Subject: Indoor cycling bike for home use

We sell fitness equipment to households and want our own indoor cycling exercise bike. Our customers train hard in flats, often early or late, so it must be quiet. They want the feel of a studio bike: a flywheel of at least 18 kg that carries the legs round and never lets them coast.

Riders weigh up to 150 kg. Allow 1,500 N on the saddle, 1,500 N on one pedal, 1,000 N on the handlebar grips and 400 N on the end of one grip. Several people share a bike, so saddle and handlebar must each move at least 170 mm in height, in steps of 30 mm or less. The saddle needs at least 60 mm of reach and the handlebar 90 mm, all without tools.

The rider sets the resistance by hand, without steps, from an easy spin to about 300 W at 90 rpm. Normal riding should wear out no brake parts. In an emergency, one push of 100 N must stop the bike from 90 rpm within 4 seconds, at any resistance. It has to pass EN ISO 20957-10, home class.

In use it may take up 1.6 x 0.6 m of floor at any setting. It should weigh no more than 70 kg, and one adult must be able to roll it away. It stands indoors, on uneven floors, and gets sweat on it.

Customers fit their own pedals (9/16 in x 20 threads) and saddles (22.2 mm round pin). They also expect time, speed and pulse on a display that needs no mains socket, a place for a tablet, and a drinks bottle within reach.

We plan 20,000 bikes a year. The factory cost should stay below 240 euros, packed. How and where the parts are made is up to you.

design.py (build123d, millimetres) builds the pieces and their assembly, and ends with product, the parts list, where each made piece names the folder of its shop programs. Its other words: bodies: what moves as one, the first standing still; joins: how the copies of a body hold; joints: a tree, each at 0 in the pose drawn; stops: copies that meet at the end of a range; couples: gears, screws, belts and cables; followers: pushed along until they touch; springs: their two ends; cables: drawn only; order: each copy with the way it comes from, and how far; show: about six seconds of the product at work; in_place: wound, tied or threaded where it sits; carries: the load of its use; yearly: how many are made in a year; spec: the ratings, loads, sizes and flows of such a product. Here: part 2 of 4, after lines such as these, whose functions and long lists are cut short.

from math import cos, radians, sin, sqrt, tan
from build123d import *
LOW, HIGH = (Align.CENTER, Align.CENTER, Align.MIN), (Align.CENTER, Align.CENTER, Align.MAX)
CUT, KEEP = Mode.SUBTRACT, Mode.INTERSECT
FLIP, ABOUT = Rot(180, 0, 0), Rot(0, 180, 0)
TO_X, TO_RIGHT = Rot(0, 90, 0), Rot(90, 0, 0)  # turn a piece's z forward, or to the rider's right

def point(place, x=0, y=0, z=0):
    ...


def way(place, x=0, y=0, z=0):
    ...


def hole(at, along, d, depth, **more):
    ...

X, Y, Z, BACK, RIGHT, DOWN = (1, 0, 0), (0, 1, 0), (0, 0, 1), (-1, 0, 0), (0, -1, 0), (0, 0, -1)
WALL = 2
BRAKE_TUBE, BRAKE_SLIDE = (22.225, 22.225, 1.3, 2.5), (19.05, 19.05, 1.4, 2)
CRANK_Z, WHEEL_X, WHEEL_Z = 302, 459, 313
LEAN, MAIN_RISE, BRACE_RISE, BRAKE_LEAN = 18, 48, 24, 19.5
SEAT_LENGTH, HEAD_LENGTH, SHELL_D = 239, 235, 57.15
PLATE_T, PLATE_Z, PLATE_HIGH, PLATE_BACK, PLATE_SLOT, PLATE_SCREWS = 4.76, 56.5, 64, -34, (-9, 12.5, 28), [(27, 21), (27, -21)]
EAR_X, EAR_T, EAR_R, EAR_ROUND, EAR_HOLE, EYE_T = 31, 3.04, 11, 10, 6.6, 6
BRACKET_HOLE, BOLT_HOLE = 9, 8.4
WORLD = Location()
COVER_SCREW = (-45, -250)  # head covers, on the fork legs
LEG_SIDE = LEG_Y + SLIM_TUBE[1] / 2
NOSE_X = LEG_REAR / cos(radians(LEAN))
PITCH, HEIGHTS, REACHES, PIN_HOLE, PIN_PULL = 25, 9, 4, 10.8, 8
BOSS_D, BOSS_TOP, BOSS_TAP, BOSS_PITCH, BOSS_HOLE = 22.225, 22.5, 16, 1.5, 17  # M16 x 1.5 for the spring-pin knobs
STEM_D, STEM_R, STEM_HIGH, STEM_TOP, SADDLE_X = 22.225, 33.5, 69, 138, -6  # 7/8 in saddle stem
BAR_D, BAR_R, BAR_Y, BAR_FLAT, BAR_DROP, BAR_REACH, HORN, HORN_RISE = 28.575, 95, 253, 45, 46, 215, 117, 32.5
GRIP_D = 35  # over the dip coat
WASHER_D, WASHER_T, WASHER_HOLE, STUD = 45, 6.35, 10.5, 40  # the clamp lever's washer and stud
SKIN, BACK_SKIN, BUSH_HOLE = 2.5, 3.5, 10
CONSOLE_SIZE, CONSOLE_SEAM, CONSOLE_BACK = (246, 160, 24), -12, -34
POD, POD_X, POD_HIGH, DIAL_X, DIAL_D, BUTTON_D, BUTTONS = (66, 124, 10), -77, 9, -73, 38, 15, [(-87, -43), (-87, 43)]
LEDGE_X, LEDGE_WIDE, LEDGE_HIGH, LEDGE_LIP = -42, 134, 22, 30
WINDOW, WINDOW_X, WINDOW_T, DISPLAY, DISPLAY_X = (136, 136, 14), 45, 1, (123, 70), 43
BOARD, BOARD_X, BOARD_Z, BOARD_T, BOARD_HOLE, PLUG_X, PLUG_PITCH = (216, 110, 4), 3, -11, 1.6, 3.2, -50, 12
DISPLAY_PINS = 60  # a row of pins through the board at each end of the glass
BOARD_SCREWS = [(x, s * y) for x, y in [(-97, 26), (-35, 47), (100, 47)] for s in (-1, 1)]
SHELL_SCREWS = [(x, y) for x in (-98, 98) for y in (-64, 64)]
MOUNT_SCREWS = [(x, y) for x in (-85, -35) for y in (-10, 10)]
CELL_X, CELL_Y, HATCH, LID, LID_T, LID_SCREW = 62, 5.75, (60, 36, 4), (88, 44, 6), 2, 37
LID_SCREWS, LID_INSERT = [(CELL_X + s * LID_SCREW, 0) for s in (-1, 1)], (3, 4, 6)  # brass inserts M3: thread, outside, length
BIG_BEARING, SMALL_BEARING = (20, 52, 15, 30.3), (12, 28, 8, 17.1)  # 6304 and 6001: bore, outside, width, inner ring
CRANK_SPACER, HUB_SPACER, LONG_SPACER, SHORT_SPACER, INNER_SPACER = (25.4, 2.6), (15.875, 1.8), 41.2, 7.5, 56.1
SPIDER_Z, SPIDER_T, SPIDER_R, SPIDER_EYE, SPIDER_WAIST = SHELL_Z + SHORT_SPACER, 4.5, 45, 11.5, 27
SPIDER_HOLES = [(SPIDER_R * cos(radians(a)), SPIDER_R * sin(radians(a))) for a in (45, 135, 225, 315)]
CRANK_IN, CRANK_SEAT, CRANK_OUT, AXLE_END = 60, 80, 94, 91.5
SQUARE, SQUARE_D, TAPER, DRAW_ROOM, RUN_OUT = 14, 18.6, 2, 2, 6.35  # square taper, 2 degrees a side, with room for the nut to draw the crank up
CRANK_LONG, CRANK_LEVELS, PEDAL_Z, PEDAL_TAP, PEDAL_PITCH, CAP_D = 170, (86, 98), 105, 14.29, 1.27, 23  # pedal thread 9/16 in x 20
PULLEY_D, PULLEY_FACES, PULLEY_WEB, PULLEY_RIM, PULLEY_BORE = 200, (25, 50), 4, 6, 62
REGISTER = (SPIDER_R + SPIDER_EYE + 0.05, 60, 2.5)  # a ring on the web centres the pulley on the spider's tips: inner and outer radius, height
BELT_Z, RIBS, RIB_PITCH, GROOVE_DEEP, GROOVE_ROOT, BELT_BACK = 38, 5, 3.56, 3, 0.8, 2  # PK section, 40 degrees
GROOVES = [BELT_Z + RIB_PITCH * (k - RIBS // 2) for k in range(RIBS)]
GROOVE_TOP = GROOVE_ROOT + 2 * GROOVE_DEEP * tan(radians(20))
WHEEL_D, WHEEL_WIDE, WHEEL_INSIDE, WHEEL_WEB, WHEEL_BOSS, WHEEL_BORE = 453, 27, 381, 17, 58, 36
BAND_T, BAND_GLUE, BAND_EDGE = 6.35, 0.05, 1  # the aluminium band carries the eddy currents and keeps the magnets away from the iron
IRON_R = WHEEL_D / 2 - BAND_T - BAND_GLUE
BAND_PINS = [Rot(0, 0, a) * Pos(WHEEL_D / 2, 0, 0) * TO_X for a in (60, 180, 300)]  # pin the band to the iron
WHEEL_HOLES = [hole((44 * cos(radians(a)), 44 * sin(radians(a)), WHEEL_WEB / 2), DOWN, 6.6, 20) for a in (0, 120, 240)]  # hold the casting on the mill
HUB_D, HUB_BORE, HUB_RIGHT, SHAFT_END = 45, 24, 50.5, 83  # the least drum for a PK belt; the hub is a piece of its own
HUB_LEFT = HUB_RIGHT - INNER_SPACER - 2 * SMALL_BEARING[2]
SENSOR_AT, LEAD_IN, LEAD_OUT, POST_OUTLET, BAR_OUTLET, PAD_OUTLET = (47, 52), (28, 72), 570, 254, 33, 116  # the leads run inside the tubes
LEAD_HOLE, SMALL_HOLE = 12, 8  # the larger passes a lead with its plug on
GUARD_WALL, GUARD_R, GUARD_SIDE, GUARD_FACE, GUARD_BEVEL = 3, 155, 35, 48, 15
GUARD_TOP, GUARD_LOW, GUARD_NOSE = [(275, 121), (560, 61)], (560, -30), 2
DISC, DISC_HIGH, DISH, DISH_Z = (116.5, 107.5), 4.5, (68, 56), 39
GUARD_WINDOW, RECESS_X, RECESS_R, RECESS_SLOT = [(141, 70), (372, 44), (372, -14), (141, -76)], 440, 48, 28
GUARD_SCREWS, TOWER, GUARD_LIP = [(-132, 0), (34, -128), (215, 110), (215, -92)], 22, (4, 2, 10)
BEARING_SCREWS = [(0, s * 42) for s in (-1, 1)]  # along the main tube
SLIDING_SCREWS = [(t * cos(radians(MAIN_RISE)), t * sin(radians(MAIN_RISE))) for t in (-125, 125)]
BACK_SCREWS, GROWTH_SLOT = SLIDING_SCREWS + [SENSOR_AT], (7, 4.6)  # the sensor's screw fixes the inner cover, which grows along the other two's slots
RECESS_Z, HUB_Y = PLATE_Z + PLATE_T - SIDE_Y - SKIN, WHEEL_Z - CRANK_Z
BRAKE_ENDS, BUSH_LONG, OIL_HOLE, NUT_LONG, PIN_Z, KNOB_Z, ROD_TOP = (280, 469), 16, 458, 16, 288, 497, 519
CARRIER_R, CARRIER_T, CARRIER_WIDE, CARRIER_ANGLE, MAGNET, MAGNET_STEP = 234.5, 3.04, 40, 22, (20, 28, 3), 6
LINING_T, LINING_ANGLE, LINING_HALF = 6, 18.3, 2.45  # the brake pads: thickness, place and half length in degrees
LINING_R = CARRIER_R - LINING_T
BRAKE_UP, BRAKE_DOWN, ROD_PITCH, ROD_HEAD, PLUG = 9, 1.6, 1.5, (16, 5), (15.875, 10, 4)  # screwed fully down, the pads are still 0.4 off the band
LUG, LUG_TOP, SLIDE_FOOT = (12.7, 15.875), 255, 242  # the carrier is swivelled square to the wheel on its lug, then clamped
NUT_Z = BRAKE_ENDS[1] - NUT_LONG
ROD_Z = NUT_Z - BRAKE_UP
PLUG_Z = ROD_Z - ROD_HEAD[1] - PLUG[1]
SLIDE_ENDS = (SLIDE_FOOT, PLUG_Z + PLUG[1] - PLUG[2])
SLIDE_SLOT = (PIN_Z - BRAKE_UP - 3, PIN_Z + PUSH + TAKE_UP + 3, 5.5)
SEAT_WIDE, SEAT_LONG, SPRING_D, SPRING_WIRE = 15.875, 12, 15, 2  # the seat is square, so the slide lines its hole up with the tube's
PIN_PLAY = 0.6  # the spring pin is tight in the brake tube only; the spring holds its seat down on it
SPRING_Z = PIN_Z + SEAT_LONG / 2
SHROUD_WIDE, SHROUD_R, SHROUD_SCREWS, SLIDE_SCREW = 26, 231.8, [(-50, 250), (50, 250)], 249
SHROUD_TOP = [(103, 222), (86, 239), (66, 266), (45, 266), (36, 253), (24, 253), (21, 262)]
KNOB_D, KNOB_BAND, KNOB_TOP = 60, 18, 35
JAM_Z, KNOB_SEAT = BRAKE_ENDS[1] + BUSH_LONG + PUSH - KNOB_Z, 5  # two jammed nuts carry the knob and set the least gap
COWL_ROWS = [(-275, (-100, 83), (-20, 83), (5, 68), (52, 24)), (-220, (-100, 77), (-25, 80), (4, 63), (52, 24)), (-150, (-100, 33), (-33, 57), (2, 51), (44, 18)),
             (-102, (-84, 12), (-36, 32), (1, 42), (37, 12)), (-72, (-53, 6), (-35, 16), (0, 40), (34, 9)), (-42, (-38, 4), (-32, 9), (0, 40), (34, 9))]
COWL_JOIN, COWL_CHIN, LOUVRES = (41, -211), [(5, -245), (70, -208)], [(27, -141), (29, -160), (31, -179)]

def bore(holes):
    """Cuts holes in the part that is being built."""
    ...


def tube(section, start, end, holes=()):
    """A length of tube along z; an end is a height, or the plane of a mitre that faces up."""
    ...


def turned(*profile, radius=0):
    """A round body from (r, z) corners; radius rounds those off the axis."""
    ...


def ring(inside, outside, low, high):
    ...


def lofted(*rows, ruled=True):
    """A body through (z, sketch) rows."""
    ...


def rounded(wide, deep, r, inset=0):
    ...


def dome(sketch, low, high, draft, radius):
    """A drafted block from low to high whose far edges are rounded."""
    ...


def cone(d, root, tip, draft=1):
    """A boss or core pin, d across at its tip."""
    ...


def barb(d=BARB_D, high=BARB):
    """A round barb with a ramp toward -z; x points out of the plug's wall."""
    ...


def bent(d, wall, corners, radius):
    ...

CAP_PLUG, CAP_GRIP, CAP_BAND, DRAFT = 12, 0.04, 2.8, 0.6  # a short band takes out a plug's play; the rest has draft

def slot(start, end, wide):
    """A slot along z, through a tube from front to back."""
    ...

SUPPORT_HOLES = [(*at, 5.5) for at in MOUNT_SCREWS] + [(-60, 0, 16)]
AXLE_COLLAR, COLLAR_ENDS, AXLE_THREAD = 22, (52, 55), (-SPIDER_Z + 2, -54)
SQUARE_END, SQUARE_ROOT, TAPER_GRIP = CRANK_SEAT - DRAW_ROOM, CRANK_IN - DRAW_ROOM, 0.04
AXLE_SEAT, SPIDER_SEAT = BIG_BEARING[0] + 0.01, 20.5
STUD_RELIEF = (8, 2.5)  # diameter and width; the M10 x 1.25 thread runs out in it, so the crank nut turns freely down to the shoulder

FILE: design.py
def across_flats(z):
    return SQUARE + 2 * (SQUARE_END - z) * tan(radians(TAPER))

def make_crank_axle():
    collar, neck, stud = SPIDER_Z + SPIDER_T, STUD_RELIEF[0] / 2, SQUARE_END + STUD_RELIEF[1]
    end = [(SQUARE_D / 2, SQUARE_END - 1), (SQUARE_D / 2 - 1, SQUARE_END), (neck, SQUARE_END), (neck, stud), (5, stud), (5, AXLE_END - 1), (4, AXLE_END), (0, AXLE_END)]
    with BuildPart() as part:
        add(turned(*[(r, -z) for r, z in end[::-1]], (SQUARE_D / 2, AXLE_THREAD[1]), (10, AXLE_THREAD[1] + 0.7), (10, AXLE_THREAD[0]),
                   (AXLE_SEAT / 2, AXLE_THREAD[0]), (AXLE_SEAT / 2, SPIDER_Z), (SPIDER_SEAT / 2, SPIDER_Z), (SPIDER_SEAT / 2, collar),
                   (AXLE_COLLAR / 2, collar), (AXLE_COLLAR / 2, COLLAR_ENDS[0]), (SQUARE_D / 2, COLLAR_ENDS[1]), *end))
        for angle in 0, 90:  # each flat runs out in a radius
            with BuildSketch(Plane.XZ.rotated((0, 0, angle))):
                with Locations(Pos(across_flats(SQUARE_ROOT) / 2, SQUARE_ROOT) * Rot(0, 0, TAPER) * Pos(RUN_OUT, 15)):
                    SlotCenterToCenter(30, 2 * RUN_OUT, rotation=90)
                mirror(about=Plane.YZ)
                mirror(about=Plane.XZ)
            extrude(amount=AXLE_COLLAR, both=True, mode=CUT)
    return part.part


SPIDER_BORE = SPIDER_SEAT + 0.1


def spider_outline():
    with BuildSketch() as sketch:
        SlotCenterToCenter(2 * SPIDER_R, 2 * SPIDER_EYE, rotation=45)
        SlotCenterToCenter(2 * SPIDER_R, 2 * SPIDER_EYE, rotation=-45)
        fillet([v for v in sketch.vertices() if Vector(v).length < SPIDER_R / 2], SPIDER_WAIST)
    return sketch.sketch


def make_spider():
    with BuildPart() as part:
        extrude(spider_outline(), amount=SPIDER_T)
        Hole(SPIDER_BORE / 2)
        with Locations(SPIDER_HOLES):
            Hole(BOLT_HOLE / 2)
    return part.part


def grooved(d):
    """The corners of five PK grooves in a drum, from left to right."""
    flank = [(0, -GROOVE_TOP), (GROOVE_DEEP, -GROOVE_ROOT), (GROOVE_DEEP, GROOVE_ROOT), (0, GROOVE_TOP)]
    return [(d / 2 - deep, z + wide / 2) for z in GROOVES for deep, wide in flank]


PULLEY_HOLES = [hole((x, y, SPIDER_Z), DOWN, BOLT_HOLE, PULLEY_WEB + 1) for x, y in SPIDER_HOLES]


def pulley_body(rim, stock=0):
    """stock is left in the register, which is turned."""
    (left, right), r, web = PULLEY_FACES, PULLEY_D / 2 - PULLEY_RIM, SPIDER_Z - PULLEY_WEB
    inner, outer, high = REGISTER
    return turned((PULLEY_BORE / 2, web), (r - 2, web), (r - 0.3, web - 1.7), (r + 0.4, left), *rim, (r + 0.2, right), (r - 0.3, SPIDER_Z + 1.7), (r - 2, SPIDER_Z),
                  (outer + 0.3, SPIDER_Z), (outer, SPIDER_Z + high), (inner - stock, SPIDER_Z + high), (inner - 6 * stock, SPIDER_Z + stock), (PULLEY_BORE / 2 + 0.3, SPIDER_Z + stock))


def make_pulley():
    with BuildPart() as part:
        add(pulley_body([(PULLEY_D / 2, PULLEY_FACES[0]), *grooved(PULLEY_D), (PULLEY_D / 2, PULLEY_FACES[1])]))
        bore(PULLEY_HOLES)
    return part.part


def wheel_body(stock=0):
    """The casting; stock is added on the faces that are machined."""
    r, w, web, boss = IRON_R + stock, WHEEL_WIDE / 2 + stock, WHEEL_WEB / 2, WHEEL_BOSS / 2
    half = [(0, w), (boss, w), (boss + 1, web + 3), (boss + 4, web), (WHEEL_INSIDE / 2 - 4, web), (WHEEL_INSIDE / 2 - 1, web + 3), (WHEEL_INSIDE / 2, w)]
    if stock:
        half[1:2] = [(boss - stock / 3, w)]
        half[-1:] = [(WHEEL_INSIDE / 2 + stock / 3, w)]
    half += [(r, w), (r + 0.5, 0)] if stock else [(r, w)]
    return turned(*half, *[(x, -z) for x, z in half[::-1] if z])


BAND_HOLES = [hole(point(place), way(place, *DOWN), 5, 27) for place in BAND_PINS]


def make_flywheel():
    with BuildPart() as part:
        add(wheel_body())
        Hole(WHEEL_BORE / 2)
        bore(WHEEL_HOLES + BAND_HOLES)
    return part.part


def make_brake_band():
    with BuildPart() as part:
        add(ring(WHEEL_D - 2 * BAND_T, WHEEL_D, -WHEEL_WIDE / 2, WHEEL_WIDE / 2))
        chamfer(part.edges().filter_by(GeomType.CIRCLE).group_by(SortBy.RADIUS)[-1], BAND_EDGE)
        bore(BAND_HOLES)
    return part.part


HUB_SEAT, HUB_FIT, HUB_LEAD = SMALL_BEARING[1] - 0.02, WHEEL_BORE + 0.08, WHEEL_BORE - 0.6


def make_hub():
    wide, w = SMALL_BEARING[2], WHEEL_WIDE / 2
    return turned((HUB_SEAT / 2, HUB_LEFT), (HUB_LEAD / 2, HUB_LEFT), (HUB_LEAD / 2, -w - 1), (HUB_FIT / 2, -w), (HUB_FIT / 2, w), (HUB_D / 2, w),
                  *grooved(HUB_D), (HUB_D / 2, HUB_RIGHT), (HUB_SEAT / 2, HUB_RIGHT), (HUB_SEAT / 2, HUB_RIGHT - wide), (HUB_BORE / 2, HUB_RIGHT - wide),
                  (HUB_BORE / 2, HUB_LEFT + wide), (HUB_SEAT / 2, HUB_LEFT + wide))


SHAFT_THREAD, SHAFT_FIT = 20, SMALL_BEARING[0] - 0.01


def make_wheel_shaft():
    with BuildPart() as part:
        Cylinder(SHAFT_FIT / 2, 2 * SHAFT_END)
        chamfer(part.edges().filter_by(GeomType.CIRCLE), 1)
    return part.part


def make_spacer(section, length):
    return ring(section[0] - 2 * section[1], section[0], 0, length)


def arm_section(wide, thick):
    """Across the crank arm: drafted both ways from the parting."""
    lean_in = thick / 2 * tan(radians(7))
    with BuildSketch() as sketch:
        Polygon((wide / 2, 0), (wide / 2 - lean_in, thick / 2), (lean_in - wide / 2, thick / 2), (-wide / 2, 0), (lean_in - wide / 2, -thick / 2), (wide / 2 - lean_in, -thick / 2), align=None)
        fillet([v for v in sketch.vertices() if abs(v.Y) > 1], 2.5)
    return sketch.sketch


CRANK_KNEES, CRANK_BOSS, PEDAL_BOSS, PEDAL_IN = (22, CRANK_LONG - 16), 20, 14, 89
EXTRACTOR = (22, 1, 12.5)  # M22 x 1 for a crank puller: diameter, pitch, depth
CRANK_HOLES = [hole((0, 0, CRANK_OUT), DOWN, CAP_D, 4.5), hole((0, 0, CRANK_OUT), DOWN, EXTRACTOR[0], EXTRACTOR[2]),
               hole((0, 0, CRANK_OUT), DOWN, EXTRACTOR[0] - EXTRACTOR[1], CRANK_OUT - CRANK_SEAT), hole((0, -CRANK_LONG, PEDAL_Z), DOWN, PEDAL_TAP, 20, tap=PEDAL_PITCH)]
CAP_GROOVE, CAP_BARB = (CAP_D + 1.6, -3.8, -1.2), (2.4, 0.5)  # the cap's two barbs snap into a groove of the recess
CAP_CATCHES = [Rot(0, 0, a) * Pos(CAP_D / 2, 0, -2.5) for a in (90, 270)]


def crank_boss(r, low, parting, high):
    slope = tan(radians(7))
    with BuildPart() as part:
        add(turned((0, low), (r - (parting - low) * slope, low), (r, parting), (r - (high - parting) * slope, high), (0, high)))
        ends = part.edges().filter_by(GeomType.CIRCLE).group_by(Axis.Z)
        fillet(ends[0] + ends[-1], 2)
    return part.part


def crank_forging():
    inner, outer = CRANK_LEVELS
    with BuildPart() as part:
        for y, z, wide in (5, inner, 31), (CRANK_KNEES[0], inner, 31), (CRANK_KNEES[1], outer, 23), (CRANK_LONG, outer, 23):
            with BuildSketch(Plane((0, -y, z), x_dir=X, z_dir=RIGHT)):
                add(arm_section(wide, 13))
        loft(ruled=True)
        add(crank_boss(CRANK_BOSS, CRANK_IN, inner, CRANK_OUT))
        with Locations((0, -CRANK_LONG)):
            add(crank_boss(PEDAL_BOSS, PEDAL_IN, outer, PEDAL_Z))
        rise = (outer - inner) / (CRANK_KNEES[1] - CRANK_KNEES[0])
        with BuildSketch(Plane((0, -CRANK_KNEES[0], inner + 7), x_dir=X, z_dir=(0, rise, 1))) as flute:
            Polygon((-8, -8), (-5.5, -122), (5.5, -122), (8, -8), align=None)
            fillet(flute.vertices(), 3)
        extrude(amount=-2.5, taper=30, mode=CUT)
    return part.part


def make_crank():
    with BuildPart() as part:
        add(crank_forging())
        bore(CRANK_HOLES)
        add(Pos(0, 0, CRANK_OUT) * ring(0, *CAP_GROOVE), mode=CUT)
        with BuildSketch(Plane.XY.offset(CRANK_IN)):
            Rectangle(across_flats(CRANK_IN) - TAPER_GRIP, across_flats(CRANK_IN) - TAPER_GRIP)
        extrude(amount=CRANK_SEAT - CRANK_IN, taper=TAPER, mode=CUT)
    return part.part


def make_crank_cap():
    r = CAP_D / 2 + CAP_GRIP
    with BuildPart() as part:
        add(turned((0, 3.5), (r - 4, 3), (r + 0.5, 1.5), (r + 1, 0), (r, 0), (r, -1), (r - 0.15, -4.3), (r - 1.4, -4.3), (r - 1.5, 0), (r - 4.5, 1.2), (0, 1.7)))
        add([place * barb(*CAP_BARB) for place in CAP_CATCHES])
    return part.part


BEARING_COVER, HUB_COVER = (35, 36.5), (29.5, 27.5)  # the first clears a crank that is drawn fully up


def make_bearing_cover():
    r, high = BEARING_COVER
    with BuildPart() as part:
        with BuildSketch():
            SlotCenterToCenter(2 * BEARING_SCREWS[1][1], 14, rotation=90)
            Circle(r - 1, mode=CUT)
            with Locations(BEARING_SCREWS):
                Circle(2.3, mode=CUT)
        extrude(amount=SKIN)
        add(turned((r - 2, 0), (r, 0), (r - 3, high - 1), (12, high), (12, high - 2), (r - 4.9, high - 3)))
    return part.part

def make_hub_cover():
    grip, (r, high) = HUB_SPACER[0] / 2 - CAP_GRIP, HUB_COVER
    return turned((r - 2, 0), (r, 0), (r - 1.5, 12), (14, high), (grip, high), (grip, high - CAP_BAND), (grip + 0.2, high - 10), (grip + 1.8, high - 10), (grip + 2, high - 2), (13, high - 2), (r - 3.5, 11.3))


# ================================================================ Belt covers
def guard_outline(inset):
    r = GUARD_R - inset
    with BuildSketch() as sketch:
        with BuildLine():
            top, low = [(x, y - inset) for x, y in GUARD_TOP], (GUARD_LOW[0], GUARD_LOW[1] + inset)
            rear = CenterArc((0, 0), r, 87, 196)
            ThreePointArc(rear @ 0, *top)
            Polyline(rear @ 1, low, top[1])
        make_face()
    return sketch.sketch


def window_outline(grow):
    with BuildSketch() as sketch:
        Polygon(*GUARD_WINDOW[::-1], align=None)
        fillet(sketch.vertices(), 30)
        offset(amount=grow)
    return sketch.sketch


def recess_outline(r):
    with BuildSketch() as sketch:
        with Locations((RECESS_X + 100, HUB_Y)):
            SlotCenterToCenter(200, 2 * r)
    return sketch.sketch


def guard_nose(t):
    return Plane((WHEEL_X + NOSE_X - GUARD_NOSE - t, HUB_Y, 0), (-sin(radians(LEAN)), cos(radians(LEAN)), 0), (cos(radians(LEAN)), sin(radians(LEAN)), 0.03))


NOSE = guard_nose(0).location  # x runs up the cover's nose, y to the right
NOSE_COVER, NOSE_AT, NOSE_T, NOSE_HOLE, NOSE_SCREWS = (96, 39, 4), (0, 11.5), 2, 3.4, [(-42, 9), (42, 9)]  # shuts the notch in front of the belt
NOSE_HOLES = [hole(point(NOSE, *at), way(NOSE, *DOWN), 2.3, 7) for at in NOSE_SCREWS]


def guard_body(t):
    """The outer belt cover as a solid, t under its skin."""
    face, top, low = GUARD_FACE - t, GUARD_FACE + DISC_HIGH - t, -1 if t else 0
    with BuildPart() as part:
        add(lofted((low, guard_outline(t)), (GUARD_SIDE - t / 2, guard_outline(t + 1.2)), (face - 4, guard_outline(t * 0.7 + 6)), (face, guard_outline(t / 3 + GUARD_BEVEL))))
        add(turned((0, face - 1), (DISC[0] + 2 - t / 4, face - 1), (DISC[1] - t / 4, top), (0, top)))
        add(turned((0, top + 1), (DISH[0] + 1 + t / 2, top + 1), (DISH[1] - 9 + t / 2, DISH_Z - 10 - t), (0, DISH_Z - 10 - t)), mode=CUT)
        add(lofted((-2, window_outline(t - 19)), (face + 1, window_outline(t * 0.9))), mode=CUT)
        add(lofted((RECESS_Z + GUARD_WALL - t, recess_outline(RECESS_R - 8 + t / 2)), (face + 1, recess_outline(RECESS_R + 1 + t / 2))), mode=CUT)
        split(bisect_by=guard_nose(1.5 * t), keep=Keep.BOTTOM)  # the nose is thicker, for its cover's screws
    return part.part


def guard_notch():
    """Lets the axle plate through the cover's nose."""
    with BuildPart() as part:
        with Locations((WHEEL_X + NOSE_X, HUB_Y)):
            add(dome(rounded(50, PLATE_HIGH + 5, 2), -1, RECESS_Z, 2, 0))
    return part.part


def make_outer_cover(holes=NOSE_HOLES):
    with BuildPart() as part:
        add(guard_body(0))
        add(guard_body(GUARD_WALL), mode=CUT)
        add(guard_notch(), mode=CUT)
        add(cone(2 * DISH[1], GUARD_FACE, 0), mode=CUT)
        with Locations(GUARD_SCREWS):
            add(cone(8.5, GUARD_FACE - 1.5, TOWER, 0.6))
            add(cone(3.1, TOWER, GUARD_FACE - GUARD_WALL, 0.6), mode=CUT)
        with BuildSketch(Plane.XY.offset(RECESS_Z - 1)), Locations((WHEEL_X, HUB_Y)):
            with Locations((32, 0)):
                SlotOverall(120, RECESS_SLOT)
            with Locations([(x - 2, y) for x, y in PLATE_SCREWS]):
                SlotOverall(11, 4.6)
        extrude(amount=10, mode=CUT)
        bore(holes)
    return part.part


def make_nose_cover():
    with BuildPart() as part:
        with BuildSketch():
            with Locations(NOSE_AT):
                RectangleRounded(*NOSE_COVER)
            with Locations(NOSE_SCREWS):
                Circle(NOSE_HOLE / 2, mode=CUT)
        extrude(amount=NOSE_T)
    return part.part


def make_inner_cover():
    """Closes the belt in up to the hub; a lip stiffens it and locates the outer cover."""
    inset, thick, high = GUARD_LIP
    with BuildPart() as part:
        add(lofted((0, guard_outline(inset)), (high, guard_outline(inset + 0.4))))
        add(lofted((0, guard_outline(inset + thick)), (high, guard_outline(inset + thick - 0.2))), mode=CUT)
        split(bisect_by=guard_nose(20), keep=Keep.BOTTOM)
        with BuildSketch():
            add(guard_outline(0))
            add(window_outline(-18), mode=CUT)
            with Locations((WHEEL_X + 100, HUB_Y)):
                SlotCenterToCenter(200, HUB_D + 10, mode=CUT)
            Circle(SHELL_D / 2 + 5, mode=CUT)
        extrude(amount=-SKIN)
        split(bisect_by=guard_nose(0), keep=Keep.BOTTOM)
        with Locations(GUARD_SCREWS):
            add(cone(13.5, 0, TOWER))
            add(cone(9, -SKIN, TOWER - SKIN), mode=CUT)
        with Locations(*GUARD_SCREWS, SENSOR_AT):
            Hole(2.3)
        with BuildSketch(), Locations(SLIDING_SCREWS):
            SlotOverall(*GROWTH_SLOT, rotation=MAIN_RISE)
        extrude(amount=-SKIN, mode=CUT)
        with Locations(Rot(0, 0, MAIN_RISE - 90) * Pos(LEAD_IN)):
            Hole(LEAD_HOLE / 2 + 2)
    return part.part


# ================================================================ Head covers: x forward, y up the head tube, z outward
def cowl_body(t):
    with BuildPart() as part:
        for y, (x0, z0), (x1, z1), (x2, z2), (x3, z3) in COWL_ROWS:
            rear, nose = x0 - 3 + t * 1.2, x3 + 5 - t
            half = [(rear, 0), (x0 + t, z0 - t * 0.7), (x1 + t / 4, z1 - t * 1.1), (x2 - t / 4, z2 - t * 1.1), (x3 - t * 0.9, z3 - t / 2), (nose, 0)]
            with BuildSketch(Plane((0, y, 0), x_dir=X, z_dir=RIGHT)):
                Polygon(*half, *([(nose, -5), (rear, -5)] if t else []), align=None)
        loft()
    return part.part


def cowl_outline():
    with BuildPart() as part:
        with BuildSketch():
            with BuildLine():
                edge = ThreePointArc((-90, -95), (-69, -175), (-62, -265))
                Polyline(edge @ 1, (-22, -256), *COWL_CHIN, (70, -168), (-44, -45), (-90, -45), edge @ 0)
            make_face()
        extrude(amount=90)
    return part.part


def cowl_cuts(left):
    """What the cavity's steel forms: louvres and the screws' wells."""
    with BuildPart() as part:
        with Locations([Location(at, -48) for at in LOUVRES]):
            add(lofted((12, rounded(32, 4, 2)), (60, rounded(34, 6, 3))))
        with Locations(COVER_SCREW):
            add(cone(8.6, 90, LEG_SIDE + 2))
            add(ring(0, 4.6, LEG_SIDE - 0.01, LEG_SIDE + 3))
        if left:
            with Locations(COWL_JOIN):
                add(cone(8.6, 50, SKIN))
                add(ring(0, 4.6, 0, SKIN + 1))
    return part.part


def cowl_bosses(left):
    with BuildPart() as part:
        with Locations(COVER_SCREW):
            add(cone(13, 90, LEG_SIDE))
        with Locations(COWL_JOIN):
            add(cone(13 if left else 8.5, 50, 0))
        add(cowl_body(SKIN / 2), mode=KEEP)
        if not left:
            with Locations(COWL_JOIN):
                add(cone(3, 0, 27.5, 0.6), mode=CUT)
    return part.part


def make_head_cover(left):
    with BuildPart() as part:
        add(cowl_body(0))
        add(cowl_body(SKIN), mode=CUT)
        add(cowl_outline(), mode=KEEP)
        add(cowl_bosses(left))
        add(cowl_cuts(left), mode=CUT)
    return part.part.mirror(Plane.YZ) if left else part.part


# ================================================================ Brake
BUSH_HOLES = [hole((0, 0, BRAKE_ENDS[1] + BUSH_LONG), DOWN, 14.5, BUSH_LONG)]
SLIDE_HOLE = hole((0, BRAKE_SLIDE[0] / 2, SLIDE_SCREW), RIGHT, 6.4, BRAKE_SLIDE[0] + 2)
LUG_HOLE = hole((0, LUG[1] / 2, SLIDE_SCREW), RIGHT, 6, LUG[1], tap=1)
NUT_HOLES = [hole((0, 0, NUT_Z + NUT_LONG), DOWN, 10, NUT_LONG, tap=ROD_PITCH)]
BAR_CORNER = 1.5


def square_bar(size, low, length, holes=()):
    with BuildPart() as part:
        with BuildSketch(Plane.XY.offset(low)):
            RectangleRounded(size, size, BAR_CORNER)
        extrude(amount=length)
        bore(holes)
    return part.part


def make_brake_bush():
    return square_bar(BRAKE_TUBE[0], BRAKE_ENDS[1], BUSH_LONG, BUSH_HOLES)


def make_brake_nut():
    return square_bar(BRAKE_SLIDE[0], NUT_Z, NUT_LONG, NUT_HOLES)


def make_slide_plug():
    return square_bar(PLUG[0], PLUG_Z, PLUG[1])


ROD_PROFILE = [(0, ROD_Z - ROD_HEAD[1]), (3, ROD_Z - ROD_HEAD[1]), (ROD_HEAD[0] / 2, ROD_Z - 3.5), (ROD_HEAD[0] / 2, ROD_Z), (4.5, ROD_Z), (4.5, ROD_Z + 2), (5, ROD_Z + 2), (5, ROD_TOP), (0, ROD_TOP)]


def make_brake_rod():
    return turned(*ROD_PROFILE)


def make_brake_slide():
    with BuildPart() as part:
        add(tube(BRAKE_SLIDE, *SLIDE_ENDS))
        add(slot(*SLIDE_SLOT), mode=CUT)
        bore([SLIDE_HOLE])
    return part.part


SEAT_PIN_HOLE = hole((-SEAT_WIDE / 2, 0, PIN_Z - PIN_PLAY / 2), X, 5 + PIN_PLAY, SEAT_WIDE)


def make_spring_seat():
    return square_bar(SEAT_WIDE, SPRING_Z - SEAT_LONG, SEAT_LONG, [SEAT_PIN_HOLE])


def make_brake_spring():
    return ring(SPRING_D - 2 * SPRING_WIRE, SPRING_D, 0, PLUG_Z - SPRING_Z)


def arc_strip(r, t, wide, angle):
    """A strip that is curved about the wheel's axis, angle to each side of z."""
    with BuildPart() as part:
        with BuildSketch(Plane.YZ.rotated((0, -angle, 0))), Locations((0, r + t / 2)):
            Rectangle(wide, t)
        revolve(axis=Axis.Y, revolution_arc=2 * angle)
    return part.part


def make_magnet_carrier():
    return arc_strip(CARRIER_R, CARRIER_T, CARRIER_WIDE, CARRIER_ANGLE)


def make_carrier_lug():
    with BuildPart() as part:
        with BuildSketch(Plane.XY.offset(LUG_TOP)):
            RectangleRounded(*LUG, BAR_CORNER)
        extrude(amount=CARRIER_R + CARRIER_T - LUG_TOP)
        bore([LUG_HOLE])
    return part.part


def make_brake_pad():
    return arc_strip(LINING_R, LINING_T, MAGNET[1], LINING_HALF)


def shroud_outline(inset):
    end = radians(24.5)
    with BuildSketch() as sketch:
        with BuildLine():
            tip = (SHROUD_R * sin(end), SHROUD_R * cos(end))
            ThreePointArc((-tip[0], tip[1]), (0, SHROUD_R), tip)
            Polyline(tip, *SHROUD_TOP, *[(-x, y) for x, y in SHROUD_TOP[::-1]], (-tip[0], tip[1]))
        make_face()
        fillet(sketch.vertices(), 5)
        offset(amount=-inset)
    return sketch.sketch


def shroud_body(t):
    """Half of the brake cover as a solid, t under its skin: x along the rim, y outward from the wheel, z across it."""
    return lofted((0, shroud_outline(t + 0.05)), (SHROUD_WIDE - 3 - t / 2, shroud_outline(t + 0.45)), (SHROUD_WIDE - t, shroud_outline(3 + t / 2)))


def shroud_cuts():
    """Openings for the magnets and for the slide."""
    with BuildPart() as part:
        with BuildSketch():
            Circle(CARRIER_R + 1)
            Polygon((0, 0), (120, 295), (-120, 295), align=None, mode=KEEP)
        extrude(amount=MAGNET[1] / 2 + 2.5, taper=1)
        with Locations((0, SHROUD_TOP[-1][1])):
            Box(BRAKE_SLIDE[0] + 1.5, 8, BRAKE_SLIDE[0] / 2, align=LOW)
    return part.part


def shroud_wells():
    """The left half's screw wells; the middle screw, nipped up and kept by its nylon patch, steadies the cover on the carrier's lug."""
    with BuildPart() as part:
        for x, y, floor, d in *((x, y, SKIN, 4.6) for x, y in SHROUD_SCREWS), (0, SLIDE_SCREW, BRAKE_SLIDE[0] / 2 + SKIN, SLIDE_HOLE["d"]):
            with Locations((x, y)):
                add(cone(d + 4, SHROUD_WIDE, floor))
                add(ring(0, d, floor - SKIN, floor))
    return part.part


def make_brake_cover(left):
    with BuildPart() as part:
        add(shroud_body(0))
        add(shroud_body(2), mode=CUT)
        add(shroud_cuts(), mode=CUT)
        with Locations(SHROUD_SCREWS):
            add(cone(12.5 if left else 8.5, SHROUD_WIDE - 1, 0))
            if not left:
                add(cone(3, 0, SHROUD_WIDE - 2, 0.6), mode=CUT)
        if left:
            with Locations((0, SLIDE_SCREW)):
                add(cone(14.3, SHROUD_WIDE - 1, BRAKE_SLIDE[0] / 2))
            add(shroud_wells(), mode=CUT)
        with Locations((0, 0, SHROUD_WIDE)), PolarLocations(SHROUD_R + 10, 8, 72.5, 40):
            Box(11, 1.5, 1.2, mode=CUT)
    return part.part


def knob_band(scale_by):
    with BuildSketch() as sketch:
        Circle(KNOB_D / 2 * scale_by)
        with PolarLocations((KNOB_D / 2 + 1.2) * scale_by, 16):
            Circle(2.4 * scale_by, mode=CUT)
    return sketch.sketch


KNOB_INSIDE, KNOB_BARB = KNOB_D / 2 - 3.2, (CAP_BARB[0], 0.4)  # the cap's two barbs snap into a groove of the knob
KNOB_CATCHES = [Rot(0, 0, a) * Pos(KNOB_INSIDE, 0, -2.4) for a in (90, 270)]
KNOB_GROOVE = [(KNOB_INSIDE + out, KNOB_BAND - down) for out, down in ((0, 4), (KNOB_BARB[1], 3), (KNOB_BARB[1], 1.2), (0, 1), (0, 0))]


def make_brake_knob():
    with BuildPart() as part:
        add(lofted((0, knob_band(0.92)), (KNOB_BAND, knob_band(1))))
        add(turned((0, 3), (KNOB_INSIDE - 2, 3), *KNOB_GROOVE, (0, KNOB_BAND)), mode=CUT)
        add(turned((15.5, 0), (15.9, -17), (17.8, -17), (18, -7), (19, -6), (19.2, 0)))
        add([cone(23, 0, KNOB_SEAT + 3), cone(23, 0, -3)])
        with BuildSketch(Plane.XY.offset(KNOB_SEAT)):  # pocket for an ISO 4032 M10 nut
            RegularPolygon(8.1, 6, major_radius=False)
        extrude(amount=-KNOB_SEAT - 3, taper=-0.6, mode=CUT)
        Hole(5.2)
    return part.part


def make_knob_cap():
    """Prised off to reach the nuts that set the magnets' gap."""
    r, grip, high = KNOB_D / 2 - 0.5, KNOB_INSIDE + CAP_GRIP, KNOB_TOP - KNOB_BAND
    with BuildPart() as part:
        with BuildSketch(Plane.XZ):
            with BuildLine():
                ThreePointArc((r, 0), (r - 6, high * 0.65), (13, high))
                Polyline((13, high), (0, high), (0, high - SKIN), (12.5, high - SKIN))
                ThreePointArc((12.5, high - SKIN), (r - 8.3, high * 0.55), (grip - 1.8, 0))
                Polyline((grip - 1.8, 0), (grip - 1.7, -4), (grip - 0.1, -4), (grip, -1), (grip, 0), (r, 0))
            make_face()
        revolve(axis=Axis.Z)
        add([place * barb(*KNOB_BARB) for place in KNOB_CATCHES])
    return part.part


# ================================================================ Console
def front_body(t):
    with BuildPart() as part:
        add(dome(rounded(*CONSOLE_SIZE, t), CONSOLE_SEAM, -t, 3, 6 - t))
        with Locations((POD_X, 0)):
            add(dome(rounded(*POD, t), -t - 1, POD_HIGH - t, 20, 3.5 - t))
    return part.part


def make_console_front():
    with BuildPart() as part:
        add(front_body(0))
        add(front_body(SKIN), mode=CUT)
        for x, y in BOARD_SCREWS + SHELL_SCREWS:
            root = POD_HIGH - SKIN if abs(y) < POD[1] / 4 else -SKIN
            tip = BOARD_Z if (x, y) in BOARD_SCREWS else CONSOLE_SEAM - 4
            with Locations((x, y)):
                add(cone(6, root + 1, tip, 0.6))
                add(cone(2.1, tip, root, 0.6), mode=CUT)
        with Locations((DISPLAY_X, 0)):
            Box(*DISPLAY, 3 * SKIN, mode=CUT)
        bore([hole((x, y, 0), Z, d, 20) for (x, y), d in [((DIAL_X, 0), 12), *((at, BUTTON_D + 1) for at in BUTTONS)]])
    return part.part


def back_body(t):
    return dome(rounded(*CONSOLE_SIZE, t), CONSOLE_SEAM, CONSOLE_BACK + t, 8, 9 - t)


def back_wells():
    with BuildPart() as part:
        with Locations(SHELL_SCREWS):
            add(cone(6.2, CONSOLE_BACK, CONSOLE_SEAM - 6))
            add(ring(0, 3.2, CONSOLE_SEAM - 6, CONSOLE_SEAM - 4))
    return part.part


def make_console_back():
    with BuildPart() as part:
        add(back_body(0))
        add(back_body(BACK_SKIN), mode=CUT)
        with Locations(SHELL_SCREWS):
            add(cone(10, CONSOLE_BACK + 1.5, CONSOLE_SEAM - 4))
        add(back_wells(), mode=CUT)
        with Locations(MOUNT_SCREWS):  # seats for M5 inserts
            add(cone(11, CONSOLE_BACK + 1, CONSOLE_BACK + 11.5))
            add(ring(0, 6, CONSOLE_BACK, CONSOLE_BACK + 9.5), mode=CUT)
        with Locations(LID_SCREWS):
            add(cone(2 * LID_INSERT[1], CONSOLE_BACK + 1, CONSOLE_BACK + 9.5))
            add(ring(0, LID_INSERT[1], CONSOLE_BACK, CONSOLE_BACK + LID_INSERT[2] + 1.5), mode=CUT)
        with BuildSketch(Plane.XY.offset(CONSOLE_BACK)):
            with Locations((CELL_X, 0)):
                RectangleRounded(*HATCH)
            with Locations(SUPPORT_HOLES[-1][:2]):
                Circle(BUSH_HOLE / 2)
        extrude(amount=BACK_SKIN, taper=0.6, mode=CUT)
    return part.part


def make_battery_lid():
    with BuildPart() as part:
        add(dome(rounded(*LID), 0, -LID_T, 10, 0))
        with BuildSketch():
            add(rounded(*HATCH, 0.3))
            add(rounded(*HATCH, 1.6), mode=CUT)
        extrude(amount=SKIN)
        with Locations((-LID_SCREW, 0), (LID_SCREW, 0)):
            Hole(1.7)
    return part.part


def ledge_body(t):
    """The tablet ledge; z runs up the console's face, x out from it, but for a degree of draft."""
    slope = tan(radians(1))
    with BuildPart() as part:
        with BuildSketch(Plane.XZ):
            Polygon((t - 4 * slope, 4 + t), (LEDGE_HIGH - 6 - t / 2, t), (LEDGE_HIGH - 1 - t, 3 + t / 2), (LEDGE_HIGH - 0.3 - t, 34), (t - 34 * slope, 34), align=None)
        extrude(amount=LEDGE_WIDE, both=True)
        with BuildSketch(Plane.YZ):
            Trapezoid(LEDGE_WIDE - 2 * t, 40, 92, align=(Align.CENTER, Align.MIN))
        extrude(amount=LEDGE_HIGH, both=True, mode=KEEP)
    return part.part


def ledge_cuts():
    """Leaves a lip, notched in the middle, that the tablet stands behind."""
    with BuildPart() as part:
        with Locations((0, 0, 18)):
            add(dome(rounded(2 * (LEDGE_HIGH - 3.5), 200, 1), 0, 20, -2, 0))
        with Locations((0, 0, 23)):
            add(dome(rounded(60, 64, 2), 0, 20, -20, 0))
    return part.part


def make_tablet_ledge():
    with BuildPart() as part:
        add(ledge_body(0))
        add(ledge_body(SKIN), mode=CUT)
        add(ledge_cuts(), mode=CUT)
        split(bisect_by=Plane.XY.offset(LEDGE_LIP), keep=Keep.BOTTOM)
    return part.part


def make_window():
    with BuildPart() as part:
        with BuildSketch():
            RectangleRounded(*WINDOW)
        extrude(amount=WINDOW_T)
    return part.part


def make_board():
    with BuildPart() as part:
        with BuildSketch():
            with Locations((BOARD_X, 0)):
                RectangleRounded(*BOARD)
            with Locations(BOARD_SCREWS):
                Circle(BOARD_HOLE / 2, mode=CUT)
        extrude(amount=BOARD_T)
    return part.part

DIAL_LOW, BUTTON_LOW = POD_HIGH + 1.2, 4.5

SHAFT_TOP, KEY_TOP = BOARD_Z + 26.5, BOARD_Z + 9.5  # EC11 encoder with a 20 mm shaft; 6 x 6 x 9.5 switches


def make_dial():
    r, low, top = DIAL_D / 2, DIAL_LOW, SHAFT_TOP + 2
    with BuildPart() as part:
        add(turned((0, top), (r - 1.5, top), (r - 0.4, top - 1), (r, low), (r - 2, low), (r - 2.4, SHAFT_TOP), (4.8, SHAFT_TOP), (4.6, SHAFT_TOP - 6), (0, SHAFT_TOP - 6)))
        add(ring(0, 5.92, SHAFT_TOP - 6, SHAFT_TOP), mode=CUT)  # for a knurled 6 mm shaft
    return part.part


def make_button():
    r, top = BUTTON_D / 2, POD_HIGH + 1.5
    flange = [(r, BUTTON_LOW + 1.2), (r + 1.8, BUTTON_LOW + 1.2), (r + 1.8, BUTTON_LOW)]  # keeps it under the console's face
    return turned((0, top), (r - 0.2, top), *flange, (r - 1.5, BUTTON_LOW), (r - 1.7, top - 1.8), (3.2, top - 1.8), (3, KEY_TOP - 2.5), (1.73, KEY_TOP - 2.5),
                  (1.73, KEY_TOP), (1.1, KEY_TOP), (0.9, top - 1.8), (0, top - 1.8))


# ================================================================ Bought parts
def hexagon(flats, low, high):
    with BuildPart() as part:
        with BuildSketch(Plane.XY.offset(low)):
            RegularPolygon(flats / 2, 6, major_radius=False)
        extrude(amount=high - low)
        add(turned((0, low), (flats / 2, low), (flats, low + flats / 2.5), (flats, high - flats / 2.5), (flats / 2, high), (0, high)) if high - low > 0.8 * flats
            else turned((0, low), (flats / 2, low), (0.6 * flats, low + 0.08 * flats), (0.6 * flats, high - 0.08 * flats), (flats / 2, high), (0, high)), mode=KEEP)
    return part.part


def make_nut(d, flats, high, lock=0, flange=0):
    with BuildPart() as part:
        add(hexagon(flats, 0, high))
        if lock:
            add(turned((0, high), (0.47 * flats, high), (0.4 * flats, lock), (0, lock)))
        if flange:
            add(turned((0, 0), (flange / 2, 0), (flange / 2, 1.5), (flats / 2, 3), (0, 3)))
        Hole(d / 2)
    return part.part


def make_dome_nut(d, flats):
    r = 0.475 * flats
    with BuildPart() as part:
        add(hexagon(flats, 0, 0.8 * d))
        Cylinder(r, 2 * d, align=LOW)
        fillet(part.edges().group_by(Axis.Z)[-1], r - 0.3)
        Cylinder(d / 2, 1.2 * d, align=LOW, mode=CUT)
    return part.part


def make_screw(d, length, head, high, socket=0, tip=0.6):
    """A pan or button head with a cross recess or a hexagon socket."""
    with BuildPart() as part:
        add(turned((0, -length), (max(d / 2 - tip, 0.3), -length), (d / 2, tip - length), (d / 2, 0), (head / 2, 0), (head / 2, high * (0.15 if socket else 0.45)),
                   (head * 0.42, high * (0.6 if socket else 0.82)), (head * (0.22 if socket else 0.3), high), (0, high)))
        with BuildSketch(Plane.XY.offset(high)):
            if socket:
                RegularPolygon(socket / 2, 6, major_radius=False)
            else:
                Rectangle(head / 2, head / 8)
                Rectangle(head / 8, head / 2)
        extrude(amount=-0.6 * high, mode=CUT)
    return part.part


def make_cap_screw(d, length, head, socket):
    with BuildPart() as part:
        add(turned((0, -length), (0.4 * d, -length), (d / 2, 0.1 * d - length), (d / 2, 0), (head / 2, 0), (head / 2, 0.9 * d), (head / 2 - 0.5, d), (0, d)))
        with BuildSketch(Plane.XY.offset(d)):
            RegularPolygon(socket / 2, 6, major_radius=False)
        extrude(amount=-0.55 * d, mode=CUT)
    return part.part


def make_tapping_screw(d, length):
    return make_screw(d, length, 1.9 * d, 0.83 * d, tip=0.8 * d)


def make_hex_bolt(d, length, flats, high):
    with BuildPart() as part:
        add(hexagon(flats, 0, high))
        Cylinder(d / 2, length, align=HIGH)
    return part.part


def make_carriage_bolt():
    with BuildPart() as part:
        add(turned((0, -55), (4, -55), (4, 0), (10, 0), (8, 2.2), (4.5, 3.9), (0, 4.5)))
        Box(8, 8, 5, align=HIGH)
    return part.part


def make_rivet_nut():
    return turned((4.5, 1.5), (8, 1.5), (8, 0), (5.5, 0), (5.5, -16.5), (4, -16.5), (4, -8.5), (4.5, -8.5))


def make_spring_pin():
    with BuildPart() as part:
        Cylinder(2.5, 24, align=HIGH)
        chamfer(part.edges().filter_by(GeomType.CIRCLE), 1, 0.5)
        Hole(1.5)
        with Locations((0, -2.5, 0)):
            Box(0.6, 5, 24, align=HIGH, mode=CUT)
    return part.part


def make_grommet(d, groove):
    """In a round wall, the groove is a millimetre wider than the wall is thick."""
    r = d / 2
    return turned((r - 1.5, 1.5), (r + 1.5, 1.5), (r + 1.5, 0), (r, 0), (r, -groove), (r + 1, -groove), (r, -groove - 1.5), (r - 1.5, -groove - 1.5))


def make_lead_plug():
    r = SMALL_HOLE / 2 - 0.05
    return turned((0, 10), (3, 10), (3.5, 1.5), (5.5, 1.5), (5.5, 0), (r, 0), (r, -2.2), (r + 0.5, -2.2), (r - 0.3, -4.2), (r - 0.3, -12), (0, -12))


def make_lead_bush():
    r = BUSH_HOLE / 2 - 0.05
    with BuildPart() as part:
        add(turned((0, 6), (6.5, 6), (6.5, 0), (r, 0), (r, -BACK_SKIN), (r + 0.5, -BACK_SKIN), (r - 0.3, -BACK_SKIN - 2), (0, -BACK_SKIN - 2)))
        with BuildSketch():
            SlotOverall(7.5, 2.5, rotation=90)
        extrude(amount=10, both=True, mode=CUT)
    return part.part


def make_axle_nut():
    with BuildPart() as part:
        add(turned((10, 0), (17.5, 0), (17.5, 6), (15, 6), (14, 9.6), (10, 9.6)))
        with PolarLocations(17.5, 4):
            Box(4.4, 4, 12, mode=CUT)
    return part.part


def make_foot():
    return turned((0, 0), (28, 0), (29, 2), (29, 7), (27.5, 8), (27.5, 11), (19, 20), (12, 22), (4, 22), (4, 47), (0, 47))


def make_eye_bolt():
    with BuildPart() as part:
        Cylinder(10, EYE_T)
        with Locations(TO_X):
            Cylinder(2.99, 43, align=LOW)
        Hole(6.2)
    return part.part


def make_bearing(size, outer):
    bore_d, outside, wide, inner = size
    return ring(inner + 0.6, outside, 0, wide) if outer else ring(bore_d, inner, 0, wide)


def make_belt():
    def loop(grow):
        with BuildSketch() as sketch:
            big, small, apart = PULLEY_D / 2 + grow, HUB_D / 2 + grow, sqrt(WHEEL_X ** 2 + HUB_Y ** 2)
            nx = (big - small) / apart
            ny = sqrt(1 - nx * nx)
            with BuildLine():
                a, b = (big * nx, big * ny), (apart + small * nx, small * ny)
                ThreePointArc(a, (-big, 0), (a[0], -a[1]))
                ThreePointArc(b, (apart + small, 0), (b[0], -b[1]))
                Line(a, b)
                Line((a[0], -a[1]), (b[0], -b[1]))
            make_face()
        return sketch.sketch

    rib = [(-RIB_PITCH / 2, 0), (-GROOVE_TOP / 2, 0), (-0.75, -2), (0.75, -2), (GROOVE_TOP / 2, 0)]
    low, high = GROOVES[0] - RIB_PITCH / 2, GROOVES[-1] + RIB_PITCH / 2
    with BuildPart() as part:
        with BuildSketch(Plane.XZ):
            Polygon(*[(-PULLEY_D / 2 - r, z + dz) for z in GROOVES for dz, r in rib[1:]], *[(-PULLEY_D / 2 - r, z) for r, z in ((0, high), (BELT_BACK, high), (BELT_BACK, low), (0, low))], align=None)
        sweep(path=loop(0).wire(), is_frenet=False)
    return part.part.rotate(Axis.Z, Vector(X).get_angle(Vector(WHEEL_X, HUB_Y)))


def make_pedal_spindle():
    with BuildPart() as part:
        add(turned((0, -13), (PEDAL_TAP / 2, -13), (PEDAL_TAP / 2, 0), (9, 0), (9, 8), (5, 8), (5, 90), (0, 90)))
        with Locations((-12.5, 0, 1), (12.5, 0, 1)):
            Box(10, 20, 7, align=LOW, mode=CUT)
    return part.part


def make_pedal(left):
    """Body, toe cage and strap: x forward, y up, z outward."""
    with BuildPart() as cage:
        with BuildSketch(Plane.XY.offset(22)):
            with BuildLine():
                FilletPolyline((31, 6), (108, 6), (108, 44), (58, 68), (2, 70), radius=14)
            trace(line_width=3)
        extrude(amount=76)
        with BuildSketch(Plane.XZ):
            with Locations((30, 60)):
                RectangleRounded(162, 74, 20)
            with Locations((64, 44), (64, 76)):
                SlotOverall(44, 18, mode=CUT)
        extrude(amount=80, both=True, mode=KEEP)
        with BuildSketch(Plane.YZ.offset(92)), Locations((25, 60)):
            RectangleRounded(20, 26, 6)
        extrude(amount=30, mode=CUT)
    with BuildPart() as part:
        with BuildSketch(Plane.XZ), Locations((0, 60)):
            RectangleRounded(66, 103, 5)
            with GridLocations(36, 48, 2, 2):
                RectangleRounded(19, 40, 3, mode=CUT)
        extrude(amount=13, both=True)
        add(ring(0, 23, 8.5, 100))
        with Locations((-33, 0, 60), (33, 0, 60)):
            Box(4, 15, 76, mode=CUT)
        with Locations((-21, 0, 111.5), (21, 0, 111.5)):
            Box(15, 15, 4, mode=CUT)
        add(cage.part)
        with BuildSketch(Plane.YZ.offset(-4)):
            with BuildLine():
                Spline((-9, 11), (25, 5), (58, 20), (73, 60), (58, 100), (25, 117), (-9, 111))
            trace(line_width=2.5)
        extrude(amount=20)
        Cylinder(5.05, 90.2, align=LOW, mode=CUT)
    return part.part.mirror(Plane.XY) if left else part.part


def make_pin_body():
    return turned((5.05, 0), (8, 0), (8, BOSS_TOP + 2), (11, BOSS_TOP + 2), (11, 27.7), (5.05, 27.7))


def make_pin_knob():
    """The grip is a ring of pads between two creases."""
    low, high = 38.5, 62
    with BuildPart() as part:
        with BuildSketch(Plane.XZ):
            with BuildLine():
                ThreePointArc((23.5, low), (25.5, 49.5), (22.5, high))
                Polyline((22.5, high), (0, high), (0, low), (23.5, low))
            make_face()
        revolve(axis=Axis.Z)
        with Locations((0, 0, low)), PolarLocations(25, 6):
            Box(8, 8, high - low, align=LOW, mode=CUT)
        add(turned((0, 73), (8, 72.5), (15, 70), (19.5, 66), (21.5, high), (22.5, low), (21, 34), (13, 30), (13, 28), (5, 28), (5, 1.5 - PIN_PULL), (4, 0.5 - PIN_PULL), (0, 0.5 - PIN_PULL)))
    return part.part


def make_clamp_lever():
    with BuildPart() as part:
        for x, z, wide, high in (0, 17, 16, 14), (62, 27, 14, 8), (84, 25, 15, 7):
            with BuildSketch(Plane((x, 0, z), x_dir=Y, z_dir=X)):
                RectangleRounded(wide, high, 2.5)
        loft(ruled=True)
        add(turned((0, -STUD), (5, -STUD), (5, 0), (9, 0), (9, 4), (11, 4), (11, 10), (12.5, 11), (12, 26), (5.5, 26), (5.5, 31), (0, 31)))
    return part.part


SADDLE_ROWS = [(-109, 58, 48, 76), (-101, 92, 38, 87), (-78, 106, 28, 91), (-50, 105, 22, 90), (-18, 80, 26, 87), (14, 52, 36, 88),
               (55, 36, 47, 93), (104, 29, 52, 87), (138, 21, 49, 74), (149, 9, 53, 65)]  # along, half width, lower edge, top
SADDLE_SECTION = [(0.97, 0), (1, 0.14), (0.95, 0.45), (0.82, 0.74), (0.72, 0.87), (0.58, 0.95)]  # as parts of the half width and of the height
CLAMP_Z, CLAMP_SIDE, CLAMP_BOLT, SADDLE_RAIL = STEM_TOP - 20, 26, Pos(-16, 0, 1) * TO_RIGHT, (19, 10)


def make_saddle():
    with BuildPart() as part:
        for x, wide, low, top in SADDLE_ROWS:
            high = top - low
            foot, hem, flank, seam, shoulder, crown = [(wide * y, low + high * z) for y, z in SADDLE_SECTION]
            with BuildSketch(Plane.YZ.offset(x)):
                with BuildLine():  # the cover's hem, side panel, shoulder and top
                    Line(foot, hem)
                    ThreePointArc(hem, flank, seam)
                    ThreePointArc(seam, shoulder, crown)
                    mirror(about=Plane.YZ)
                    ThreePointArc(crown, (0, top), (-crown[0], crown[1]))
                    ThreePointArc((-foot[0], low), (0, low + high * 0.3), foot)
                make_face()
        loft()
        with BuildSketch(Plane.XY.offset(80)), Locations((4, 0)):
            Ellipse(68, 11)
        extrude(amount=20, mode=CUT)
        side, z = SADDLE_RAIL
        for y in (-side, side):
            add(bent(7, 0, [(-80, 2 * y, 60), (-45, y, z), (14, y, z), (38, y, 70)], 12))
    return part.part


def make_saddle_clamp():
    """A slit band; one bolt draws it onto the stem and its cheeks onto the rails."""
    with BuildPart() as part:
        Cylinder(STEM_D / 2 + 2.5, 26)
        with Locations((-26, 0)):
            Box(30, 17, 22)
        with Locations(CLAMP_BOLT):
            Cylinder(15, 2 * CLAMP_SIDE)
            Cylinder(4.2, 2 * CLAMP_SIDE, mode=CUT)
        Hole(STEM_D / 2)
        with Locations((-25, 0)):
            Box(50, 11, 40, mode=CUT)
        with Locations([Location((0, s * SADDLE_RAIL[0], SADDLE_RAIL[1]), (0, 90, 0)) for s in (-1, 1)]):
            Cylinder(3.5, 80, mode=CUT)
    return part.part


def make_pulse_pad():
    top, foot = GRIP_D / 2, WALL + 0.8 - BAR_D / 2
    with BuildPart() as part:
        add(lofted((8, rounded(70, 34, 17)), (top, rounded(100, 28, 14)), (top + 5, rounded(76, 18, 9))))
        with Locations(TO_X):
            Cylinder(top, 100, mode=CUT)
        with Locations((0, 0, top + 5)):
            Box(5, 40, 4, mode=CUT)
        add(ring(0, 8, foot, top + 1))
        add(ring(0, 3.1, foot, 0), mode=CUT)
    return part.part


def make_bottle():
    with BuildPart() as part:
        with BuildSketch(Plane.XZ):
            with BuildLine():
                Polyline((0, 4), (22, 4), (26, 0), (33, 0), (36.5, 4), (36.5, 150))
                ThreePointArc((36.5, 150), (32, 168), (19, 181))
                Polyline((19, 181), (19, 183), (21, 183), (21, 191), (17, 193), (9, 205), (8, 212), (9.5, 213), (9, 221), (0, 221), (0, 4))
            make_face()
        revolve(axis=Axis.Z)
    return part.part


def make_speed_sensor():
    with BuildPart() as part:
        with Locations((0, 7)):
            Box(23, 6, 6, align=LOW)
        Box(23, 12, 2, align=LOW)
        Hole(2.3)
    return part.part


def make_display():
    with BuildPart() as part:
        with Locations((0, 0, -SKIN - 0.2 - BOARD_Z)):
            Box(DISPLAY[0] + 6, DISPLAY[1] + 8, 3, align=HIGH)
        with Locations((-DISPLAY[0] / 2, 0), (DISPLAY[0] / 2, 0)):
            Box(2.5, DISPLAY_PINS, -SKIN - 1 - BOARD_Z, align=LOW)
    return part.part


def make_encoder_body():
    with BuildPart() as part:
        Box(12, 13.2, 6.5, align=LOW)
        Cylinder(3.5, 13.5, align=LOW)
        add(ring(0, 5.1, 3.5, 14), mode=CUT)
    return part.part


def make_encoder_shaft():
    return turned((0, 4.1), (2.5, 4.1), (2.5, 14.1), (3, 14.1), (3, 26.5), (0, 26.5))


def make_switch_body():
    with BuildPart() as part:
        Box(6, 6, 3.5, align=LOW)
        add(ring(0, 3.7, 2.45, 4), mode=CUT)
    return part.part


def make_cell_holder():
    with BuildPart() as part:
        Box(52, 24.5, 12, align=LOW)
        with Locations((0, -CELL_Y, 6.75), (0, CELL_Y, 6.75)):
            Box(44.3, 9.6, 6, align=LOW, mode=CUT)
        with Locations([Location((0, s * CELL_Y, 6.75), (0, 90, 0)) for s in (-1, 1)]):
            Cylinder(5.3, 44.3, mode=CUT)
    return part.part


def make_processor():
    with BuildPart() as part:
        Box(9, 9, 0.8, align=LOW)
        Box(7, 7, 1.6, align=LOW)
    return part.part


def make_pulse_module():
    with BuildPart() as part:
        Box(28, 35, 1.6, align=LOW)
        Box(20, 24, 3.5, align=LOW)
    return part.part


def make_cell():
    return turned((0, 0), (5.15, 0), (5.15, 43.1), (1.85, 43.1), (1.85, 44.3), (0, 44.3))


# ================================================================ Assembly
if __name__ == "__main__":
    SIDES = (WORLD, FLIP)  # right and left of an axle
